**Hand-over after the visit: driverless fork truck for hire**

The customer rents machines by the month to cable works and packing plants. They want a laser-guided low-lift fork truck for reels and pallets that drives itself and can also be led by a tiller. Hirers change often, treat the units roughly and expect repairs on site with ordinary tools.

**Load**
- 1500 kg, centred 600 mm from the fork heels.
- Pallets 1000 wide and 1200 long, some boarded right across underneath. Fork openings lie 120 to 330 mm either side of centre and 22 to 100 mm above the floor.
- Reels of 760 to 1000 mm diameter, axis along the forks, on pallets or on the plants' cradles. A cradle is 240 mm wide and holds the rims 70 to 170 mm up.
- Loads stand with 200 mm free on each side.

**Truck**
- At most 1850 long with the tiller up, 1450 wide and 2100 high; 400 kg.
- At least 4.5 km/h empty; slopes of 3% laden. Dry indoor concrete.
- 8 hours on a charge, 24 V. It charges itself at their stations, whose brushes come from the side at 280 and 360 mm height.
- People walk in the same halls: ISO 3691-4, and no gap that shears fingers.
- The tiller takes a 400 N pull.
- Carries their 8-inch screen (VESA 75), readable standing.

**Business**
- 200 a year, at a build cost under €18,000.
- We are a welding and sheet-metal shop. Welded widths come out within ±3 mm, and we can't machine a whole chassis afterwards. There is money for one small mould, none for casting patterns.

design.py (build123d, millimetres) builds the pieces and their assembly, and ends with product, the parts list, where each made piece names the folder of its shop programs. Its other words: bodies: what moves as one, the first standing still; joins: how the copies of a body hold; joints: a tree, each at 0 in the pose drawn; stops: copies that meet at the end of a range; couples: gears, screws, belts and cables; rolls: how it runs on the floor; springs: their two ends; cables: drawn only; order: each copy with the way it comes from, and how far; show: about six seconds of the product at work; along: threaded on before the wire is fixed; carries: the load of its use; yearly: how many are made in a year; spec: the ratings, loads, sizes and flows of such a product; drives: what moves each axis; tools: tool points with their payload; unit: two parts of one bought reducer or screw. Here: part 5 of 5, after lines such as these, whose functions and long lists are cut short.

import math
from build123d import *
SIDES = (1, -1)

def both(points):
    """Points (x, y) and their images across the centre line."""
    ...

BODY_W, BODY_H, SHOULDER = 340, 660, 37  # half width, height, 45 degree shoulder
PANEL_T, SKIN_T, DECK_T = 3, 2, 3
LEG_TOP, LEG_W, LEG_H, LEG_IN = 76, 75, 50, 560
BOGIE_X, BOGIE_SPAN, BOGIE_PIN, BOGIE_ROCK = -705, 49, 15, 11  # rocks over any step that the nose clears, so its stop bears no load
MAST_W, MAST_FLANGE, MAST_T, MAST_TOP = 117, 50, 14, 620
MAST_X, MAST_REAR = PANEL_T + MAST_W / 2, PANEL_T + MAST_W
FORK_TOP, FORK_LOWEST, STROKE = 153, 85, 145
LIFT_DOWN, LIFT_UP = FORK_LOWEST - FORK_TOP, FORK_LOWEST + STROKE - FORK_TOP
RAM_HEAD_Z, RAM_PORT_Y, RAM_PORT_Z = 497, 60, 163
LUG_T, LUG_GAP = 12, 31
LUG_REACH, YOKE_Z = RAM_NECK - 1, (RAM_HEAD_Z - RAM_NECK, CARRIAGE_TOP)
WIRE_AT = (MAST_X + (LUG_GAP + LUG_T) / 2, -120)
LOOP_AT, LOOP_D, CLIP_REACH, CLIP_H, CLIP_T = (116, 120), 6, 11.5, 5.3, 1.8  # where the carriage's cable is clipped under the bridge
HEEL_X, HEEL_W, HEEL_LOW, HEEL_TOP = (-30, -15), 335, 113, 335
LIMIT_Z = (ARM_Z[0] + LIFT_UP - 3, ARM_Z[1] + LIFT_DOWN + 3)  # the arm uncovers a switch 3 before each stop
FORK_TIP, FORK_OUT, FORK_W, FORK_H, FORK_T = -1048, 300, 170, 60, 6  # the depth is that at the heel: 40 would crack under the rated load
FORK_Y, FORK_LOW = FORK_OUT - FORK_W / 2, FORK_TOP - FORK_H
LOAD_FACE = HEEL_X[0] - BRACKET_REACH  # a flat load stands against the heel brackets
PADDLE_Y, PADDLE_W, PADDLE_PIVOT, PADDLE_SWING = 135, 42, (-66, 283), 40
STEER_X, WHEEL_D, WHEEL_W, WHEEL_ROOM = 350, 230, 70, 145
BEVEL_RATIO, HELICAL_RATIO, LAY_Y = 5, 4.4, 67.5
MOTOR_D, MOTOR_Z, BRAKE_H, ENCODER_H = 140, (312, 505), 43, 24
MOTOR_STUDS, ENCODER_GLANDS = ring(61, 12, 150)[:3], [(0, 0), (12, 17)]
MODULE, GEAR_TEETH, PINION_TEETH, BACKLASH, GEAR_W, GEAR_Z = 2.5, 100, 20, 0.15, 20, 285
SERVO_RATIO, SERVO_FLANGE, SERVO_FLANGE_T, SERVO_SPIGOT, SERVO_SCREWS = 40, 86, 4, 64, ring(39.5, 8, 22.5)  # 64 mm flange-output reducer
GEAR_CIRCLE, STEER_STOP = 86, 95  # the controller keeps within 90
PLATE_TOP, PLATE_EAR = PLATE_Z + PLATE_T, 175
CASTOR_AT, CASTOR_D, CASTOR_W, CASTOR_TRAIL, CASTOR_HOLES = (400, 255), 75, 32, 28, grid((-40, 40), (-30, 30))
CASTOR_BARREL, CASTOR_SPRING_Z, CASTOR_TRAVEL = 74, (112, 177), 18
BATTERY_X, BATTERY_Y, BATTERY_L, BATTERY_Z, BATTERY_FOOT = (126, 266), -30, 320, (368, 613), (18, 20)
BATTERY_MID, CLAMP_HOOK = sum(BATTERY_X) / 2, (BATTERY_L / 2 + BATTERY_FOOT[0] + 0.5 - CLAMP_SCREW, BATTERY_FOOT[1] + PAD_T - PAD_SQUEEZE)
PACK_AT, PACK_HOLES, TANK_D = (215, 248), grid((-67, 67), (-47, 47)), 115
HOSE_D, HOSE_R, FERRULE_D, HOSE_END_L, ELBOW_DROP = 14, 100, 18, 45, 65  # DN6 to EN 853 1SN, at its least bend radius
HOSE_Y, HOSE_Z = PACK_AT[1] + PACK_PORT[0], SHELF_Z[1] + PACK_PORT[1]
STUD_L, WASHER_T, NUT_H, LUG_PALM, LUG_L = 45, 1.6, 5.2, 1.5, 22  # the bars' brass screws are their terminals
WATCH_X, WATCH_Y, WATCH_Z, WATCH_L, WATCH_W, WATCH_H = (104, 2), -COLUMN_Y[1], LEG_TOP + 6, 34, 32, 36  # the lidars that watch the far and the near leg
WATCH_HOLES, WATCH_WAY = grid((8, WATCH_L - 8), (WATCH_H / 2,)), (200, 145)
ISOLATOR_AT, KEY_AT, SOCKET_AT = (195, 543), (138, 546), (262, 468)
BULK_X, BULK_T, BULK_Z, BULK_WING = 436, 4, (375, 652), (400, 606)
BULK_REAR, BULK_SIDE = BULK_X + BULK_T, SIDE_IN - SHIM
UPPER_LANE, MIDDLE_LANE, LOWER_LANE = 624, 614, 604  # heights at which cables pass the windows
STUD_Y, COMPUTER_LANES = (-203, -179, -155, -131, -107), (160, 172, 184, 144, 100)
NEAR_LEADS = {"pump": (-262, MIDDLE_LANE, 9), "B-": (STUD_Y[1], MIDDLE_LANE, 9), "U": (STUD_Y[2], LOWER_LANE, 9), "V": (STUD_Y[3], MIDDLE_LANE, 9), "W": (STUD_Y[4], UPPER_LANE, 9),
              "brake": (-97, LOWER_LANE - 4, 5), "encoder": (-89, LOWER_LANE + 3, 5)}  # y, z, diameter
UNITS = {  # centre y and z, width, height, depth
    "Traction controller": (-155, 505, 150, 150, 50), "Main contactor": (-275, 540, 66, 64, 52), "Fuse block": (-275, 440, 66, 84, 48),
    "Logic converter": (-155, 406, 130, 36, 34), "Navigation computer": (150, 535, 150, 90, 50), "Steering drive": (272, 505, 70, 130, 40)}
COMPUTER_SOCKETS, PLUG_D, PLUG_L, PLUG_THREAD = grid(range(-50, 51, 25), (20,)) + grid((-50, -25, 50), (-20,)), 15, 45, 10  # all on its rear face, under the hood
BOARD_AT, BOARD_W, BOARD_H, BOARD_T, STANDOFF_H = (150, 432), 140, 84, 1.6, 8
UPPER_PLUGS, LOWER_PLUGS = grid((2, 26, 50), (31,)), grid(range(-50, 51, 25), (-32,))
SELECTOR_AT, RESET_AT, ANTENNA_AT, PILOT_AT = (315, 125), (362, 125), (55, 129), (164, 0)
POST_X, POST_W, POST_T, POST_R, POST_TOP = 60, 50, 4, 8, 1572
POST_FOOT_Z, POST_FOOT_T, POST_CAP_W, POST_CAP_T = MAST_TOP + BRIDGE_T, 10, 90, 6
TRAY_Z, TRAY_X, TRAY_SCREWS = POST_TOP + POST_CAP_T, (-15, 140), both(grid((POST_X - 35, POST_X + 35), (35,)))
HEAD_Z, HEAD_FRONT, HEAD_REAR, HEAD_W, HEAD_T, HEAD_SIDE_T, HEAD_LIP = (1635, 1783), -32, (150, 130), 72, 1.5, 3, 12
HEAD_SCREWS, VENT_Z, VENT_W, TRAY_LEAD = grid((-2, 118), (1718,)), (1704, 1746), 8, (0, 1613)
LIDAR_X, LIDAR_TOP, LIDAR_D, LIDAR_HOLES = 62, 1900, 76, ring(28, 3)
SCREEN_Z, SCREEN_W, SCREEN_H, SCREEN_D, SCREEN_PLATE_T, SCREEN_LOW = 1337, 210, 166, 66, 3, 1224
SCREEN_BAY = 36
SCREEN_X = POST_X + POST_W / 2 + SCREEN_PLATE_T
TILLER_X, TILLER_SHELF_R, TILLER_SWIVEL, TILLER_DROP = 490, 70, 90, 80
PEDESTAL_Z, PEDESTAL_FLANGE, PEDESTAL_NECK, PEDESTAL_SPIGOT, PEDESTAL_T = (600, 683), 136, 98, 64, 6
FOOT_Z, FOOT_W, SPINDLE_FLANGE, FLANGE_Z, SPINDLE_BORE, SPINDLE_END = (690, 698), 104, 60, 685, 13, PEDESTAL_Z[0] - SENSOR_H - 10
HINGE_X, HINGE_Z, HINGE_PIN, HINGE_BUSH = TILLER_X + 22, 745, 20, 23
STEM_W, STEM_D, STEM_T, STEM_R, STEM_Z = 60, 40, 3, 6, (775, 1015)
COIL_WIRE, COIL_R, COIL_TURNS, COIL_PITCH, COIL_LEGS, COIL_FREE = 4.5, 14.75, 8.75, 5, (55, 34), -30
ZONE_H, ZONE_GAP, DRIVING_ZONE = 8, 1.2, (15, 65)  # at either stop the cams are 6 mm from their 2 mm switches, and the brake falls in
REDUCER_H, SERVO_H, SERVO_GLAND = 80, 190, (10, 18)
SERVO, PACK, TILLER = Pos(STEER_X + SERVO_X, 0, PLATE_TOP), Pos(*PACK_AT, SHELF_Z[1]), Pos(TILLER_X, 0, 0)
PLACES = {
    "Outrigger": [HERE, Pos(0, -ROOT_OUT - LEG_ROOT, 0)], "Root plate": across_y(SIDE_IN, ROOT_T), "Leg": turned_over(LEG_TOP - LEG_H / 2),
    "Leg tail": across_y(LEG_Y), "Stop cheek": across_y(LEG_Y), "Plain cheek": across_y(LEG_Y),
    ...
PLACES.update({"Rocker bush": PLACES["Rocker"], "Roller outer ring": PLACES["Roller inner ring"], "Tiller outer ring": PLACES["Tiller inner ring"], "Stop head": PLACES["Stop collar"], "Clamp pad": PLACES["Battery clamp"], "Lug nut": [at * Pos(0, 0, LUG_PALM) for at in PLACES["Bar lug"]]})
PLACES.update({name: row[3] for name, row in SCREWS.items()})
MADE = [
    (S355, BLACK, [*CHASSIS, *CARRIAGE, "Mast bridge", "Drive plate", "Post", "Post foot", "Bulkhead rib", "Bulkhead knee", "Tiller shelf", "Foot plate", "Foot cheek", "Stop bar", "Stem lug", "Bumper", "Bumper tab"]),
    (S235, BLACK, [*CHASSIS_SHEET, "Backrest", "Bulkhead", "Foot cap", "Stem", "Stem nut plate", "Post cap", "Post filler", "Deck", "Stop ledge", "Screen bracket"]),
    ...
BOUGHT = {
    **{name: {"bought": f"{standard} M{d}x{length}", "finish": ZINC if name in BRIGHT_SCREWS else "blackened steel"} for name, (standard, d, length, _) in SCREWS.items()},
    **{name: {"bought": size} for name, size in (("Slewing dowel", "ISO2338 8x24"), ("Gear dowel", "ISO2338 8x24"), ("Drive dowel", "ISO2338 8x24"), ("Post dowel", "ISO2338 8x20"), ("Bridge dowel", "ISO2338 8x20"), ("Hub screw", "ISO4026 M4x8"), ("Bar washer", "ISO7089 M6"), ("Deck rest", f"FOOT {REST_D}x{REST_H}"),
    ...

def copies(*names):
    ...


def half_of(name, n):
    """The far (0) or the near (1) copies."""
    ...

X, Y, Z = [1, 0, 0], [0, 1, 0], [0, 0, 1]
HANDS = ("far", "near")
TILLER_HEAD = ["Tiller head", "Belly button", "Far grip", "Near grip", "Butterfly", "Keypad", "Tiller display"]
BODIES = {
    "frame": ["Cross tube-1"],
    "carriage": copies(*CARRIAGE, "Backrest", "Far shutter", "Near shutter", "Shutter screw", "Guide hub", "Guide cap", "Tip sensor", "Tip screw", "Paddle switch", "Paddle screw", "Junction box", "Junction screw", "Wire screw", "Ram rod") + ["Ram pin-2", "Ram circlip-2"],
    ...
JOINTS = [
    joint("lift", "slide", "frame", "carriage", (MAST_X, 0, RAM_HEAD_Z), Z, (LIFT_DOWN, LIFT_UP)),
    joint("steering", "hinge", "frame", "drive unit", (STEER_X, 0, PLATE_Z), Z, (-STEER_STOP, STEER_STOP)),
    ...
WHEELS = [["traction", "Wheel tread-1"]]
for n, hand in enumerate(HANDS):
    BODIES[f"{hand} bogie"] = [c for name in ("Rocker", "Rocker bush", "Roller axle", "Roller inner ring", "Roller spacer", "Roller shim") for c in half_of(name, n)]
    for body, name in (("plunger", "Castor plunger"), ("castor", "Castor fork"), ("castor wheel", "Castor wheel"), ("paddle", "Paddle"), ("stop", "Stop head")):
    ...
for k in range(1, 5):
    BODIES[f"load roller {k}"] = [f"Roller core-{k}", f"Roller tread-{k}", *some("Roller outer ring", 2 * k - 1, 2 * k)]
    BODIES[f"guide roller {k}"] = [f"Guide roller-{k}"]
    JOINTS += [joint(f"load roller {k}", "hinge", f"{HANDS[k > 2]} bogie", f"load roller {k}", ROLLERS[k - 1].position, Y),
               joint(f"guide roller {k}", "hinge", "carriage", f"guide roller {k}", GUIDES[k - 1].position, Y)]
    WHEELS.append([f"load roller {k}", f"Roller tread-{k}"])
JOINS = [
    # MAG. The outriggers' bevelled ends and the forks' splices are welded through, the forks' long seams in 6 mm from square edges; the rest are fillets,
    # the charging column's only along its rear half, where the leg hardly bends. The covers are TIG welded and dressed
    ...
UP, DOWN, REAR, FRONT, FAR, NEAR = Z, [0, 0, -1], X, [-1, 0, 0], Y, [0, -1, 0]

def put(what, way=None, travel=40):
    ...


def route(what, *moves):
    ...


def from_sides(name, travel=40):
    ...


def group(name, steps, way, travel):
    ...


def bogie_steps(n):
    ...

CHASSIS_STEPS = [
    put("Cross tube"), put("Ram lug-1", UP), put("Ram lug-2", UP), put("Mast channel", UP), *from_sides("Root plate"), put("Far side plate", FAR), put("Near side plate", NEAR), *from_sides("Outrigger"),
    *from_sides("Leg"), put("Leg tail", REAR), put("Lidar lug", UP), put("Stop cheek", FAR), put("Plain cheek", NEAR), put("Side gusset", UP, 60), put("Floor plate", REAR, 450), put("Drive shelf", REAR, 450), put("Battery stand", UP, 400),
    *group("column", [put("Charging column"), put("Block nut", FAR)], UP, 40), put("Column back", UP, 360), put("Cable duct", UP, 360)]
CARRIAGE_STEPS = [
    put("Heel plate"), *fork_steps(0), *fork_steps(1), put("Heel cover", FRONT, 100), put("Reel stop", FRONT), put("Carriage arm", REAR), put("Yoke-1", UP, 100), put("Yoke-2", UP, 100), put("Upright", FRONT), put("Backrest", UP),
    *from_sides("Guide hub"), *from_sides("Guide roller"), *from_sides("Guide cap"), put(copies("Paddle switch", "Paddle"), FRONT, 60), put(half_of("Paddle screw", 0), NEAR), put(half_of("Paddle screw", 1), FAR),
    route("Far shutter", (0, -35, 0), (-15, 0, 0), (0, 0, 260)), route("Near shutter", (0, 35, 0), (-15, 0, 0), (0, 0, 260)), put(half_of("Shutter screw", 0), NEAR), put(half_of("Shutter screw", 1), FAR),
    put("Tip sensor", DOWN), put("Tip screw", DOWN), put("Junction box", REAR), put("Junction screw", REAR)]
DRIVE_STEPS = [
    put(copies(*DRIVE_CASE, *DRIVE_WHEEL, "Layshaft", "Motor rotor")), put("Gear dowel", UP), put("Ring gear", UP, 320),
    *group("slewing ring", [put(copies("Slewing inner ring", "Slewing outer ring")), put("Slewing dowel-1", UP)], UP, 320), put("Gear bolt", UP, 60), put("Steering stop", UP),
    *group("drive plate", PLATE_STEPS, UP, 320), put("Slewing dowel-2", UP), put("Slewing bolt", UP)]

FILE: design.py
FOOT_STEPS = [
    put("Foot plate"), put("Foot cheek", UP), put("Stop bar", NEAR, 110), put("Foot cap", UP), put("Swivel stop", DOWN), put("Spindle", DOWN), put("Spindle screw", DOWN)]
BULKHEAD_STEPS = [
    put("Bulkhead"), *[put(half_of("Bulkhead nut", n), way) for n, way in enumerate((NEAR, FAR))], put("Bulkhead knee", FRONT, 60), put("Bulkhead rib", REAR), put("Tiller shelf", UP),
    put(copies("Near cable entry", "Far cable entry"), FRONT), put("Deck rest", UP), *[put(name, REAR) for name in UNITS], put("Unit screw", REAR), put("Safety controller", FRONT), put("Safety screw", FRONT),
    put("Board standoff", REAR), put("IO board", REAR), put("Board screw", REAR),
    *group("pedestal", [put("Pedestal"), put(["Tiller inner ring-1", "Tiller outer ring-1"], DOWN), put(["Tiller inner ring-2", "Tiller outer ring-2"], UP)], UP, 80), put("Pedestal bolt", UP),
    *group("tiller foot", FOOT_STEPS, UP, 130), put("Spindle circlip", DOWN), put(copies("Swivel sensor", "Swivel hub"), DOWN), put("Sensor screw", DOWN), put("Hub screw", REAR, 20),
    put("Zone switch", REAR), put("Zone screw", UP, 25),
    *group("stem", [put("Stem"), put("Stem nut plate", UP, 60), *from_sides("Stem lug"), *from_sides("Tiller bush"), put("Tiller spring", DOWN, 90)], REAR, 100),
    put("Tiller pin", NEAR, 110), put("Tiller circlip", FAR, 20), put("Foot cover", UP, 340), put("Cover screw", UP), put(copies(*TILLER_HEAD), UP, 70), put("Grip screw", REAR)]
DECK_STEPS = [
    put("Deck"), put("Stop ledge", DOWN, 60), put(copies("Stop collar", "Stop head"), UP), put("Stop contacts", DOWN), put(copies("Mode selector", "Reset button", "Antenna", "Pilot lamp"), UP), put(copies("Mode contacts", "Reset contacts", "Panel nut"), DOWN)]
PANEL_STEPS = [
    put("Near panel"), put("Socket nut", FAR), put(copies("Key switch", "Charge socket"), NEAR, 60), put(copies("Isolator", "Isolator lever"), NEAR), put(copies("Key contacts", "Isolator body"), FAR), put("Socket screw", NEAR)]
HEAD_STEPS = [
    put("Head shell"), *from_sides("Head cheek"), put(copies("Lidar base", "Lidar window", "Lidar cap"), UP), put("Guard pillar", UP), put("Lidar screw", DOWN), put("Lidar guard", UP, 60), put("Guard screw", UP)]
ORDER = [
    *CHASSIS_STEPS, route("Column grommet", (0, 30, 0), (0, 0, -60), (150, 0, 0)), route("Side grommet", (0, 30, 0), (0, 0, 320)), *bogie_steps(0), *bogie_steps(1),
    put("Lidar grommet", FAR), put("Leg lidar", FRONT, 70), put(half_of("Leg lidar screw", 0), NEAR), put(half_of("Leg lidar screw", 1), FAR),
    put("Scanner", UP, 60), put("Scanner screw", DOWN), put(copies("Castor plate", "Castor plunger", "Castor spring", "Castor fork", "Castor wheel"), DOWN, 200), put("Castor bolt", DOWN),
    put(copies("Ram barrel", "Ram rod"), UP, 80), put("Ram pin-1", FRONT, 90), route("Ram circlip-1", (10, 0, 0), (0, 0, 540)), put("Height encoder", UP), put("Encoder screw", UP), put("Limit switch", REAR, 20), put("Limit screw", REAR, 30),
    *group("carriage", CARRIAGE_STEPS, UP, 520), put("Ram pin-2", FRONT, 90), route("Ram circlip-2", (10, 0, 0), (0, 0, 150)), put("Wire screw", DOWN),
    *group("bridge", [put("Mast bridge"), put("Post dowel", UP), put("Bridge dowel", DOWN), put("Loop clip", DOWN), put("Clip screw", DOWN)], UP, 40), put("Bridge screw", UP),
    *group("drive", DRIVE_STEPS, REAR, 420), put("Drive dowel", UP), put("Drive bolt", UP),
    put("Battery", UP, 320),
    *[step for n, s in enumerate(SIDES, 1) for step in ({"group": f"clamp {n}", "steps": [put(f"Battery clamp-{n}"), put(f"Clamp pad-{n}", DOWN)]}, route(f"@clamp {n}", (0, 0, 2), (0, -20 * s, 0), (0, 0, 320)))], put("Clamp bolt", UP), put(copies("Pack manifold", "Pack motor", "Pack tank"), UP, 540), put("Pack bolt", UP),
    put("Hose end", FAR, 20), route("Hose elbow", (-15, 0, 0), (0, 0, 50), (-25, 0, 0), (0, -100, 0), (-250, 0, 0)),
    *group("charging contacts", [put("Contact block"), put("Contact bar", NEAR), put("Bar stud", NEAR, 60), *[put(name, FAR) for name in ("Bar washer", "Bar nut", "Bar lug", "Lug nut")]], NEAR, 40), put("Block screw", NEAR),
    *group("bulkhead", BULKHEAD_STEPS, UP, 320), put("Bulkhead shim", UP, 220), *from_sides("Bulkhead screw"),
    *group("post", [put("Post"), put("Post foot", DOWN), put("Post cap", UP), put("Post filler", FRONT), put("Cable bush-1", REAR)], UP, 40), put("Post bolt", UP),
    route("Front panel", (0, 0, 480), (-100, 0, 0)), put("Front screw", FRONT, 20),
    *group("tray", [put("Head tray"), *[step for n, (out, way) in enumerate(((FAR, NEAR), (NEAR, FAR))) for step in group(f"{HANDS[n]} head side", [put(half_of("Head side", n)), put(half_of("Head nut", n), way)], out, 40)],
                    put("Cable bush-2", REAR)], UP, 40), put("Tray screw", UP), *from_sides("Signal lamp"), put("Lamp holder-1", NEAR, 15), put("Lamp holder-2", FAR, 15),
    put("Camera", REAR, 80), *from_sides("Camera screw"), *from_sides("Spare screw"), *group("head", HEAD_STEPS, UP, 120), *from_sides("Head screw"),
    put("Screen bracket", REAR), put("Bracket screw", REAR), put(copies("Screen case", "Screen glass"), REAR), put("Screen screw", FRONT),
    put(copies("Round plug")[:-1], REAR), put(copies("Round plug")[-1:], UP, 20), put("Skirt", REAR, 220), *from_sides("Skirt screw"),
    *group("hood", [put("Apron"), put("Hood ledge", UP), put("Hood", UP), put("Hood lid", UP)], REAR, 220), put("Hood shim", FRONT), *from_sides("Hood screw"),
    *group("near panel", PANEL_STEPS, NEAR, 80), put("Far panel", FAR), *from_sides("Panel screw"),
    *group("bumper", [put("Bumper"), put("Bumper tab", UP), put("Bumper plug", FRONT), put("Safety edge", REAR)], REAR, 420), put("Tab shim", DOWN, 50), *from_sides("Bumper bolt"),
    {"group": "deck", "steps": DECK_STEPS}, route("@deck", (0, 0, 240), (POST_X + POST_W / 2 - PANEL_T + 1, 0, 0), (0, -800, 0)),  # last on, first off: lifted, it is unplugged at its two service loops
    *[put(f"Deck screw-{n + 1}", (0, s, 1), 30) for n, s in enumerate(SIDES)],
]

# Wiring. Fixed runs are tied to adhesive mounts every 150 mm; the ties aren't drawn
# Rails
#   Power, 25.6 V, 220 A peak: battery + > isolator > 150 A fuse > 250 A main contactor > traction controller and pump; 16 mm2, and back to battery -
#   Steering, 25.6 V, 25 A: branch fuse and negative bar > steering drive; 2 x 4 mm2
#   Key line, 25.6 V, 10 A branch fuse > key switch > the traction controller's logic, which precharges its capacitors and feeds the height encoder; 2 x 1 mm2
#   Logic, 24 V, 5 A: key line > converter > computer, IO board (J8, 2 x 1 mm2) and, through the board's J7, the safety controller
#   3.3 V, 0.1 A: the IO board's regulator. Charging, 28.8 V: contact bars, 50 A, or socket, 30 A > the battery's protection; 10 and 6 mm2
# Loads and inputs
#   Traction motor, 78 A, 170 A peak: traction controller, 200 A; U, V and W in 16 mm2, looped over the steering axis
#   Brake, 1 A, and motor encoder: the traction controller's brake output and encoder input; a cable each in the same loop. The encoder's second output: safety controller
#   Steering servo, 13 A, 26 A peak, and its encoder: steering drive, 30 A; one hybrid cable. The encoder's second output: safety controller
#   Pump motor, 48 A: its start solenoid; solenoid and lowering valve, 0.8 A each: IO board J6
#   Lamps: J3. Fork tip sensors and paddles, which find the load and guard nobody: junction box > J5. Lift limit switches: J12
#   Drive CAN: computer > steering drive > IO board > traction controller > height encoder, and > safety controller > tiller head and swivel sensor, which so command the drives directly
#   Top lidar, camera, screen, antenna, the battery's CAN and the scanners' data: computer. There is no fan
# Stops: all in the safety controller, on two pulsed channels; neither the IO board nor the computer is needed to stop
#   In: both stop buttons, each NC on its own channel; belly button, 2 NC, and the butterflies' neutral contact; safety edge; both scanners; both leg lidars; both zone switches;
#     motor encoder and steering encoder; selector; reset; the contactor's mirror contact
#   Out: contactor coil, closed only after the precharge; torque-off of the traction controller, which also drops the brake; torque-off of the steering drive; SAFE, the supply of solenoid and valve (J7); sounder and pilot lamp
#   Belly button: while it is pressed, any motion toward the tiller drops the brake; the traction controller creeps away, forks first
#   Speed: from the two encoders it knows speed, direction and steering angle, switches the fields of scanners and leg lidars by them, and trips at these limits:
#     tiller first, inside the scanners' fields, 5 km/h, and 4 laden; forks first, 0.3 m/s, with the sounder on; in turns, 0.3 m/s of sideways sweep at the fork tips.
#     The scanners see from the rear round to 45 degrees from the forks; the leg lidars see the rest, along and outside both legs
#   Grip: laden, 2.7 kN are left on the drive wheel, which passes 1.2 kN on a dry floor (friction 0.6); the traction controller's ramps keep under that.
#     It is rated for gradients of 3% laden and 5% empty, which need a friction of 0.4. Laden on a dry floor, the brake stops it in 0.52 m from 4 km/h
#     tiller first (12%), and in 0.08 m from 0.3 m/s forks first (6%, the wheel sliding)
def cable(d, finish, *runs, radius=None):
    """Runs of (body, corners), each corner bent to the radius, or to 3.6 d, where its legs allow; between two runs the cable hangs free."""
    through = []
    for body, corners in runs:
        points = [Vector(p) for p in corners]
        ways, legs = [(b - a).normalized() for a, b in zip(points, points[1:])], [(b - a).length for a, b in zip(points, points[1:])]
        turns = [0, *[math.radians(u.get_angle(v)) for u, v in zip(ways, ways[1:])], 0]
        need = [(radius or 3.6 * d) * math.tan(turn / 2) for turn in turns]
        fit = [min(1, 0.96 * leg / (a + b or 1)) for leg, a, b in zip(legs, need, need[1:])]
        spots = [(points[0], ways[0])]
        for k in (k for k, turn in enumerate(turns) if turn > 0.01):
            u, v, run = ways[k - 1], ways[k], need[k] * min(fit[k - 1], fit[k])
            spots += [(points[k] - u * run, u), (points[k] + (v - u).normalized() * run * math.tan(turns[k] / 4), (u + v).normalized()), (points[k] + v * run, v)]
        through += [[body, [round(c, 2) for c in p], [round(c, 4) for c in way]] for p, way in (*spots, (points[-1], ways[-1]))]
    return {"d": d, "finish": finish, "through": through}


def fixed(d, finish, *corners):
    return cable(d, finish, ("frame", corners))


PLUS, MINUS, SIGNAL = "red rubber", "black rubber", "grey rubber"
PLUG_X, STUD_X, DROP_X, POLE_Z, ROOF_Z = BULK_REAR + STANDOFF_H + BOARD_T + 7, 501, 570, BATTERY_Z[1] + 12, POST_FOOT_Z + 6
STUD_TOP, ENCODER_TOP, LOOP_Z, DECK_Z, UNDER_Z = 557, MOTOR_Z[1] + BRAKE_H + ENCODER_H + 5, MAST_TOP - CLIP_H, BODY_H - 10, BULK_Z[0] - 11
SAFETY_X, SAFETY_LOW, SAFETY_TOP, JUNCTION_X, LIMIT_X = 412, 394, 494, MAST_X + LUG_GAP / 2 + LUG_T + 8, MAST_REAR + 6


def to_board(k):
    """Through the far window, down behind the computer's plugs, and to a plug in the board's upper row."""
    y, z = BOARD_AT[0] + UPPER_PLUGS[k][0], BOARD_AT[1] + UPPER_PLUGS[k][1]
    return [(DROP_X, y, UPPER_LANE), (DROP_X, y, z), (PLUG_X, y, z)]


def from_board(k, x):
    y, z = BOARD_AT[0] + LOWER_PLUGS[k][0], BOARD_AT[1] + LOWER_PLUGS[k][1]
    return [(PLUG_X, y, z), (x, y, z)]


def from_lug(s):
    return [(PLACES["Bar lug"][s < 0] * Pos(x, 0, 3.5)).position for x in (LUG_L, LUG_L + 18)]


def to_plug(k, straight=20):
    return [(PLACES["Round plug"][k] * Pos(0, 0, PLUG_L - PLUG_THREAD + z)).position for z in (straight, 0)]


def to_computer(lane):
    """Through the far window, over the computer and round to a plug in its upper row."""
    turn, end = to_plug(sorted(COMPUTER_LANES).index(lane))
    return [(BULK_REAR + 20, lane, LOWER_LANE), (turn.X, turn.Y, LOWER_LANE), turn, end]


def to_safety(x, y, z):
    """Along the front of the bulkhead at the height z, and down to the safety controller."""
    return [(x, y, z), (x, y, SAFETY_TOP)]


def down_post(k, lane):
    """The k-th lead leaves the post through the bridge's slot, and passes the battery on its far side."""
    x, y = POST_X + 8.1 - 5.4 * k, 152 + 6 * k
    return [(x, 0, MAST_TOP + 4), (x, 85, MAST_TOP + 4), (x, 120, ROOF_Z), (x, y, ROOF_Z), (275, y, ROOF_Z), (335, y, lane)]


def from_safety(y, x=SAFETY_X):
    """Down from the safety controller, and under the bulkhead."""
    return [(x, y, SAFETY_LOW), (x, y, UNDER_Z)]


def steering_loop(lead, finish, start, crown, back, *rest):
    """Up from the motor and over the steering axis, where turning hardly pulls; then free in an S to the grip in the near window."""
    (x0, y0, z0), (x1, y1, z1), (y, z, d) = start, crown, NEAR_LEADS[lead]
    return cable(d, finish, ("drive unit", [(STEER_X + x0, y0, z0), (STEER_X + x0, y0, z1), (STEER_X + x1, y1, z1)]), ("frame", [(BULK_X - 6, y, z), (back, y, z), *rest]))


CABLES = [
    fixed(9, PLUS, (BATTERY_MID, -156, POLE_Z), (BATTERY_MID, -242, POLE_Z), (ISOLATOR_AT[0], -242, 558), (ISOLATOR_AT[0], -278, 558)),  # battery to isolator
    fixed(9, PLUS, (ISOLATOR_AT[0] + 6.5, -284, 528), (330, -284, 528), (330, -284, 345), (STUD_X - 3, -267, 345), (STUD_X - 3, -267, 407.5)),  # isolator to main fuse
    fixed(9, PLUS, (STUD_X - 3, -267, 472.5), (STUD_X, -275, 515.5)),  # main fuse to contactor
    fixed(9, PLUS, (STUD_X, -268.5, 558), (STUD_X, STUD_Y[0] - 7, 550)),  # contactor to B+
    fixed(9, MINUS, (BATTERY_MID + 6, 90, POLE_Z), (256, 90, POLE_Z), (256, -130, POLE_Z), (300, STUD_Y[1], POLE_Z), (380, STUD_Y[1], MIDDLE_LANE), (STUD_X, STUD_Y[1], MIDDLE_LANE), (STUD_X, STUD_Y[1], STUD_TOP)),  # battery to B-
    fixed(6, MINUS, (STUD_X, STUD_Y[1], 543), (STUD_X, STUD_Y[1], 515), (STUD_X, -222, 490), (478, -232, 468), (478, -254, 468)),  # B- to the negative bar
    *[steering_loop(phase, MINUS, (*stud, MOTOR_Z[1] + 14), (-4, 0.45 * stud[1], NEAR_LEADS[phase][1]), STUD_X, (STUD_X, NEAR_LEADS[phase][0], STUD_TOP)) for phase, stud in zip("UVW", MOTOR_STUDS[::-1])],
    steering_loop("brake", SIGNAL, (-41, 0, MOTOR_Z[1] + BRAKE_H + 5), (-4, 22, 590), 530, (530, -138, 481), (506, -138, 481)),
    steering_loop("encoder", SIGNAL, (*ENCODER_GLANDS[0], ENCODER_TOP), (18, -4, 602), 530, (530, -126, 481), (506, -126, 481)),
    cable(4, SIGNAL, ("drive unit", [(STEER_X + ENCODER_GLANDS[1][0], ENCODER_GLANDS[1][1], z) for z in (ENCODER_TOP, UPPER_LANE)]),
          ("frame", [(398, 80, 570), (398, 80, 540), *to_safety(398, 116, 520)])),  # motor encoder to the safety controller
    fixed(4, SIGNAL, *[(SERVO * Pos(*SERVO_GLAND, z)).position for z in (SERVO_H + 5, 568 - PLATE_TOP)], (485, 28, 568), (424, 28, 568), *to_safety(424, 138, 568)),  # steering encoder to the safety controller
    fixed(9, PLUS, (STUD_X, -277, 564), (STUD_X, -277, 574), (STUD_X, -262, MIDDLE_LANE), (398, -262, MIDDLE_LANE), (398, -195, 641), (398, 248, 641), (289, 248, 641), (289, 248, 522)),  # contactor to pump
    fixed(9, MINUS, (PACK_AT[0], 223, 564), (PACK_AT[0], 223, POLE_Z), (BATTERY_MID, 96, POLE_Z)),  # pump to battery
    fixed(8, PLUS, *from_lug(1), (124, -577, 363), (124, -520, 363), (141, -420, 365), (141, -295, 365), (160, -250, 435), (160, -202, 435)),  # upper contact bar
    fixed(8, MINUS, *from_lug(-1), (131, -590, 348), (131, -520, 348), (150, -420, 352), (150, -290, 352), (187, -250, 435), (187, -202, 435)),  # lower contact bar
    fixed(10, MINUS, (262, -304, 468), (262, -270, 468), (227, -236, 435), (227, -202, 435)),  # charging socket
    fixed(8, MINUS, (497, -287, 454), (518, -284, 456), (580, -185, 525), (580, 200, 525), (524, 267, 525), (480, 267, 525)),  # steering supply
    fixed(9, "orange rubber", (537, 9, 489), (537, 60, 489), (540, 190, 480), (530, 240, 480), (505, 277, 489), (480, 277, 489)),  # servo
    fixed(6, MINUS, (465, -254, 406), (465, -208, 406)),  # converter's supply
    fixed(5, SIGNAL, (470, -190, 388), (470, -190, 358), (420, -240, 358), (300, -240, 358), (300, -240, 505), (KEY_AT[0], -258, 505), (KEY_AT[0], -258, KEY_AT[1]), (KEY_AT[0], -294, KEY_AT[1])),  # key
    fixed(5, SIGNAL, (474, -170, 412), (528, -170, 412), (528, -170, 468), (506, -170, 468)),  # key line to the traction controller
    fixed(6, MINUS, *from_board(0, 556), (556, -106, 400), (474, -106, 400)),  # 24 V to the IO board
    fixed(6, MINUS, (474, -106, 416), (548, -106, 416), (548, 48, 416), (574, 75, 440), (574, 100, 490), *to_plug(5, 30)),  # 24 V to the computer
    fixed(5, SIGNAL, *from_board(1, 525), (560, 95, 440), (560, -154, 481), (506, -154, 481)),  # CAN to the traction controller
    fixed(5, SIGNAL, *from_board(2, 490), (490, BOARD_AT[0], UNDER_Z), *from_safety(BOARD_AT[0])[::-1]),  # supply, SAFE and CAN of the safety controller
    fixed(5, SIGNAL, *from_safety(114), (566, 114, UNDER_Z), (566, -146, UNDER_Z), (540, -146, 410), (540, -146, 468), (506, -146, 468)),  # the traction controller's torque-off
    fixed(5, SIGNAL, *from_safety(126), (576, 126, UNDER_Z), (576, -175, UNDER_Z), (505, -228, 420), (462, -234, 445), (462, -234, 540), (462, -254, 540)),  # contactor coil and mirror contact
    fixed(4, MINUS, *from_safety(138), (540, 138, UNDER_Z), (585, 0, 230), (585, 0, 85), (610, 0, 85), (610, 0, 60)),  # safety edge
    fixed(5, SIGNAL, *from_safety(168), (486, 168, UNDER_Z), (486, 215, 290), (486, 215, 140), (486, 248, 140)),  # scanners' supply and switching outputs
    fixed(5, SIGNAL, *from_safety(186), (470, 186, UNDER_Z), (470, 260, UNDER_Z), (470, 260, 440)),  # the steering drive's torque-off
    fixed(4, SIGNAL, *from_board(3, 495), (495, 215, 350), (450, 316, 350), (LIMIT_X, 316, 350), (LIMIT_X, 316, LIMIT_Z[1] - 15)),  # limit switches
    fixed(4, SIGNAL, (PLUG_X, BOARD_AT[0] + LOWER_PLUGS[3][0] + 5, BOARD_AT[1] + LOWER_PLUGS[3][1]), (505, 180, 400), (505, 222, 340), (450, 320, 300), (LIMIT_X, 320, 300), (LIMIT_X, 320, LIMIT_Z[0] + 15)),
    fixed(5, SIGNAL, *from_board(4, 484), (484, 274, 400), (470, 274, 420), (470, 274, 440)),  # CAN to the steering drive
    fixed(5, SIGNAL, *to_plug(8, 22)[::-1], (505, 250, 636), (553, 216, 570), *to_plug(7)),  # CAN on to the computer
    fixed(5, SIGNAL, (500, 248, 140), (500, 222, 140), (500, 222, 250), (520, 205, 330), (540, 190, 400), (558, 125, 455), *to_plug(6, 22)),  # scanners' data
    fixed(5, SIGNAL, (508, -248, 124), (508, -215, 124), (540, -170, 124), (540, 170, 124), (508, 215, 124), (508, 248, 124)),  # from one scanner to the other
    fixed(4, SIGNAL, (WATCH_X[0] + WATCH_L, 579, 92), (160, 579, 92), (140, 530, 79), (140, 400, 79), (WATCH_WAY[0], 365, WATCH_WAY[1]), (WATCH_WAY[0], 314, WATCH_WAY[1]), (240, 314, 280), (442, 308, 280), (442, 225, 355), *from_safety(186, 396)[::-1]),  # far leg's lidar
    fixed(4, SIGNAL, (WATCH_X[1] + WATCH_L, -579, 92), (76, -579, 92), (76, -590, 320), (119, -590, 350), (119, -520, 350), (139, -420, 352), (139, -270, 352), (300, -256, 368), (444, -200, 358), (444, 60, 358), *from_safety(114, 396)[::-1]),  # near leg's lidar
    fixed(5, SIGNAL, (WIRE_AT[0] + 40, -120, 108), (142, -120, 108), (152, -140, 165), (265, -275, 250), (265, -275, 340), (420, -232, 340), (524, -184, 340), (524, -184, 440), (535, -184, 481), (506, -184, 481)),  # height encoder
    fixed(5, SIGNAL, (BATTERY_MID, 140, 580), (BATTERY_MID, 165, 580), (280, 165, 580), (340, COMPUTER_LANES[3], LOWER_LANE), *to_computer(COMPUTER_LANES[3])),  # battery's CAN
    fixed(5, SIGNAL, (31, -32, 1612), (POST_X + 8.1, -13, 1612), (POST_X + 8.1, -13, 1200), (POST_X + 8.1, 0, 1100), *down_post(0, UPPER_LANE), *to_board(0)),  # lamps
    fixed(5, SIGNAL, (12, -23.1, 1608), (12, 23.1, 1608)),
    fixed(5, SIGNAL, (TRAY_X[1] + 10, *TRAY_LEAD), (110, *TRAY_LEAD), (POST_X + 2.7, 11, TRAY_LEAD[1]), (POST_X + 2.7, 11, 1200), (POST_X + 2.7, 0, 1100), *down_post(1, LOWER_LANE), (380, COMPUTER_LANES[0], LOWER_LANE), *to_computer(COMPUTER_LANES[0])),  # camera
    fixed(5, SIGNAL, (SCREEN_X + SCREEN_BAY - 10, 0, SCREEN_Z), (POST_X - 2.7, 0, SCREEN_Z), *down_post(2, LOWER_LANE), (380, COMPUTER_LANES[1], LOWER_LANE), *to_computer(COMPUTER_LANES[1])),  # screen
    fixed(5, SIGNAL, (LIDAR_X, 0, HEAD_Z[1] - 12), (LIDAR_X, 0, 1730), (POST_X - 8.1, 0, 1660), *down_post(3, LOWER_LANE), (380, COMPUTER_LANES[2], LOWER_LANE), *to_computer(COMPUTER_LANES[2])),  # lidar
    # The deck's own leads end at the reset button; one 12-core lead and the antenna's hang from the deck in service loops, and are unplugged with it lifted
    fixed(8, SIGNAL, (RESET_AT[0], 118, 613), (RESET_AT[0], 118, 385), (295, 128, 385), (295, 140, 555), (400, 140, 555), (400, 140, SAFETY_TOP)),
    fixed(4, MINUS, (61, 129, DECK_Z), (130, 129, DECK_Z), (200, 98, DECK_Z), (282, 98, DECK_Z), (282, 98, 420), (330, COMPUTER_LANES[4], 420), (330, COMPUTER_LANES[4], LOWER_LANE), *to_computer(COMPUTER_LANES[4])),
    fixed(5, SIGNAL, (355, -298.5, 590), (355, -268, 590), (355, -268, DECK_Z), (355, 55, DECK_Z), (355, 85, 636), (355, 110.5, 636)),  # stop buttons
    fixed(5, SIGNAL, (355, 298.5, 590), (355, 268, 590), (355, 268, DECK_Z), (355, 190, DECK_Z), (355, 162, 639), (355, 139.5, 639)),
    fixed(5, SIGNAL, (334, 125, UPPER_LANE), (343, 125, UPPER_LANE)),  # selector
    fixed(4, SIGNAL, (170, 0, DECK_Z), (268, 0, DECK_Z), (268, 60, 639), (268, 125, 639), (296, 125, 639)),  # pilot lamp
    cable(LOOP_D, SIGNAL, ("carriage", [(JUNCTION_X + 2, 140, 487), (JUNCTION_X + 2, 140, 410)]),
          ("frame", [(LOOP_AT[0], 40, 410), (LOOP_AT[0], 40, LOOP_Z), (LOOP_AT[0], 180, LOOP_Z), (275, 180, LOOP_Z), (335, 176, UPPER_LANE), *to_board(1)])),  # carriage loop
    fixed(5, SIGNAL, (307, 248, 480), (335, 248, 480), (335, 235, 590), (385, 200, UPPER_LANE), *to_board(2)),  # start solenoid and lowering valve
    fixed(5, SIGNAL, (300, 248, 381), (300, 248, 450)),
    *[cable(4, SIGNAL, ("carriage", [(JUNCTION_X, 110 + s * 39, 495), (JUNCTION_X, s * 240, 495), (60, s * 240, 300), (-7, s * 240, 300), (-7, s * PADDLE_Y, 248), (HEEL_X[0], s * PADDLE_Y, 240)])) for s in SIDES],
    *[cable(4, SIGNAL, ("carriage", [(JUNCTION_X, 110 + s * 39, 512), (JUNCTION_X, s * 247, 512), (70, s * 247, 200), (20, s * FORK_Y, 175), (-34, s * FORK_Y, 137), (FORK_TIP + 49, s * FORK_Y, 141)])) for s in SIDES],

    *[cable(d, SIGNAL, ("tiller", [(HINGE_X, y, STEM_Z[1]), (HINGE_X, y, 940), (523, y, 860), (523, y, 774), (533, y, 757)]), ("tiller foot", [(531, y, 728), (520, y, 720), (TILLER_X + 2.4, y, 720), (TILLER_X + 2.4, y, 660)]),
            ("frame", [(TILLER_X + 2.4, y, SPINDLE_END - 2), (TILLER_X + 2.4, y, 551), (424 + y, y, 551), *to_safety(424 + y, 114, 551)])) for d, y in ((5, -2.4), (3, 2.6))],  # tiller head: CAN; belly button and neutral contact
    *[cable(3, SIGNAL, ("tiller foot", [(HINGE_X - ZONE_H / 2, s * 26, 702), (468, s * 26, 704), (464, s * 2.6, 714), (TILLER_X - 2.8, s * 2.6, 714), (TILLER_X - 2.8, s * 2.6, 660)]),
            ("frame", [(TILLER_X - 2.8, s * 2.6, SPINDLE_END - 1), (TILLER_X - 2.8, s * 2.6, 560), (424 + 2.6 * s, s * 2.6, 560), *to_safety(424 + 2.6 * s, 126, 560)])) for s in SIDES],  # zone switches
    fixed(4, SIGNAL, (TILLER_X - PEDESTAL_SPIGOT / 2, 0, 591), (424, 0, 591), (424, 50, 576), *to_safety(424, 150, 576)),  # swivel sensor
    cable(1, "steel", ("frame", [(*WIRE_AT, LEG_TOP + 70), (*WIRE_AT, LEG_TOP + 80)]), ("carriage", [(*WIRE_AT, YOKE_Z[0] - 10), (*WIRE_AT, YOKE_Z[0] - 1)])),  # the height encoder's draw wire
    cable(HOSE_D, MINUS, ("frame", [(MAST_X, HOSE_Y, HOSE_Z - ELBOW_DROP), (MAST_X, HOSE_Y, RAM_PORT_Z), (MAST_X, RAM_PORT_Y + HOSE_END_L, RAM_PORT_Z)]), radius=HOSE_R),  # hydraulic hose, 225 bar
]

LOAD_AT = [LOAD_FACE - 600, 0, FORK_TOP]  # 20 beyond the bogies: the truck's own weight then keeps 3.0 kN on the drive end, and 1.3 times the load would leave 2.9
product = {
    "name": "Laser-guided reel and pallet truck, 1500 kg",
    "yearly": 200,
    "pieces": {**{name: {"folder": name.lower().replace(" ", "_"), "material": material, "finish": finish} for material, finish, names in MADE for name in names}, **BOUGHT},
    "bodies": BODIES,
    "joins": JOINS,
    "joints": JOINTS,
    "stops": [
        {"joint": "lift", "at": LIFT_DOWN, "between": ["Carriage arm-1", "Cross tube-1"]}, {"joint": "lift", "at": LIFT_UP, "between": ["Ram rod-1", "Ram barrel-1"]},
        *[{"joint": "steering", "at": s * STEER_STOP, "between": ["Steering stop-1", "Drive plate-1"]} for s in SIDES],
        *[{"joint": f"{hand} suspension", "at": at, "between": [f"Castor plunger-{n + 1}", f"Castor plate-{n + 1}"]} for n, hand in enumerate(HANDS) for at in (0, CASTOR_TRAVEL)],
        *[{"joint": "tiller", "at": at, "between": ["Stem lug-1", "Stop bar-1"]} for at in (0, TILLER_DROP)],
        *[{"joint": "tiller swivel", "at": s * TILLER_SWIVEL, "between": ["Swivel stop-1", "Pedestal-1"]} for s in SIDES],
        *[{"joint": f"{hand} bogie", "at": s * BOGIE_ROCK, "between": [f"Rocker-{2 * n + 1}", f"Bogie stop-{n + 1}"]} for n, hand in enumerate(HANDS) for s in SIDES]],
    "couples": [
        {"follows": "layshaft", "drive": "traction", "ratio": BEVEL_RATIO, "between": ["Layshaft-1", "Wheel shaft-1"], "unit": True},
        {"follows": "traction rotor", "drive": "layshaft", "ratio": -HELICAL_RATIO, "between": ["Motor rotor-1", "Layshaft-1"], "unit": True},
        {"follows": "pinion", "drive": "steering", "ratio": -GEAR_TEETH / PINION_TEETH, "between": ["Pinion-1", "Ring gear-1"]},
        {"follows": "servo rotor", "drive": "pinion", "ratio": SERVO_RATIO, "between": ["Servo rotor-1", "Reducer shaft-1"], "unit": True}],
    "springs": [
        *[{"copy": f"Castor spring-{n + 1}", "from": [f"{hand} plunger", [*both([CASTOR_AT])[n], CASTOR_SPRING_Z[0]]], "to": ["frame", [*both([CASTOR_AT])[n], CASTOR_SPRING_Z[1]]]} for n, hand in enumerate(HANDS)],
        {"copy": "Tiller spring-1", "from": ["tiller foot", [HINGE_X - COIL_LEGS[1], -COIL_TURNS * COIL_PITCH / 2, HINGE_Z + COIL_R]], "to": ["tiller", [HINGE_X - COIL_R, COIL_TURNS * COIL_PITCH / 2, HINGE_Z + COIL_LEGS[0]]]}],
    "rolls": {"along": X, "wheels": WHEELS, "driven_by": "traction"},
    "drives": [
        {"joint": "traction", "by": ["Motor stator-1", "Motor rotor-1"], "rated": 112, "peak": 240, "speed": 700, "brake": True},  # 5.5 N m x 22 x 0.93; 5.1 km/h
        {"joint": "steering", "by": ["Servo stator-1", "Servo rotor-1"], "rated": 110, "peak": 220, "speed": 90},  # 0.64 N m x 200 x 0.86
        {"joint": "lift", "by": ["Ram barrel-1", "Ram rod-1"], "rated": 17500, "peak": 19600, "speed": 30, "brake": True}],  # 89 and 100 bar on the 50 bore; its brake is the check valve
    "tools": [{"on": "Fork deck-1", "at": LOAD_AT, "payload_kg": 1500}],
    "carries": [{"on": copies("Fork deck"), "newtons": 14715}],
    "cables": CABLES,
    "order": ORDER,
    "show": [
        {"move": {"lift": LIFT_DOWN}, "seconds": 0.8}, {"move": {"traction": -300}, "seconds": 1.2}, {"move": {"lift": LIFT_UP}, "seconds": 1.2}, {"move": {"traction": 0}, "seconds": 1.2},
        {"move": {"tiller": 50, "tiller swivel": 55, "steering": 55}, "seconds": 1}, {"move": {"tiller": 0, "tiller swivel": 0, "steering": 0, "lift": 0}, "seconds": 1}],
    "spec": {"grams": 400000, "size": [1640, None, 1900], "volts": 24, "watts": 2600, "run_hours": 8, "mates": [["Screen bracket-1", "VESA 75"]],  # all motors together; a shift averages 270 W
             "loads": [{"joint": "tiller", "newtons": 400}, {"joint": "tiller swivel", "newtons": 400}, {"in": "Ram barrel-1", "bar": 100}]},
}
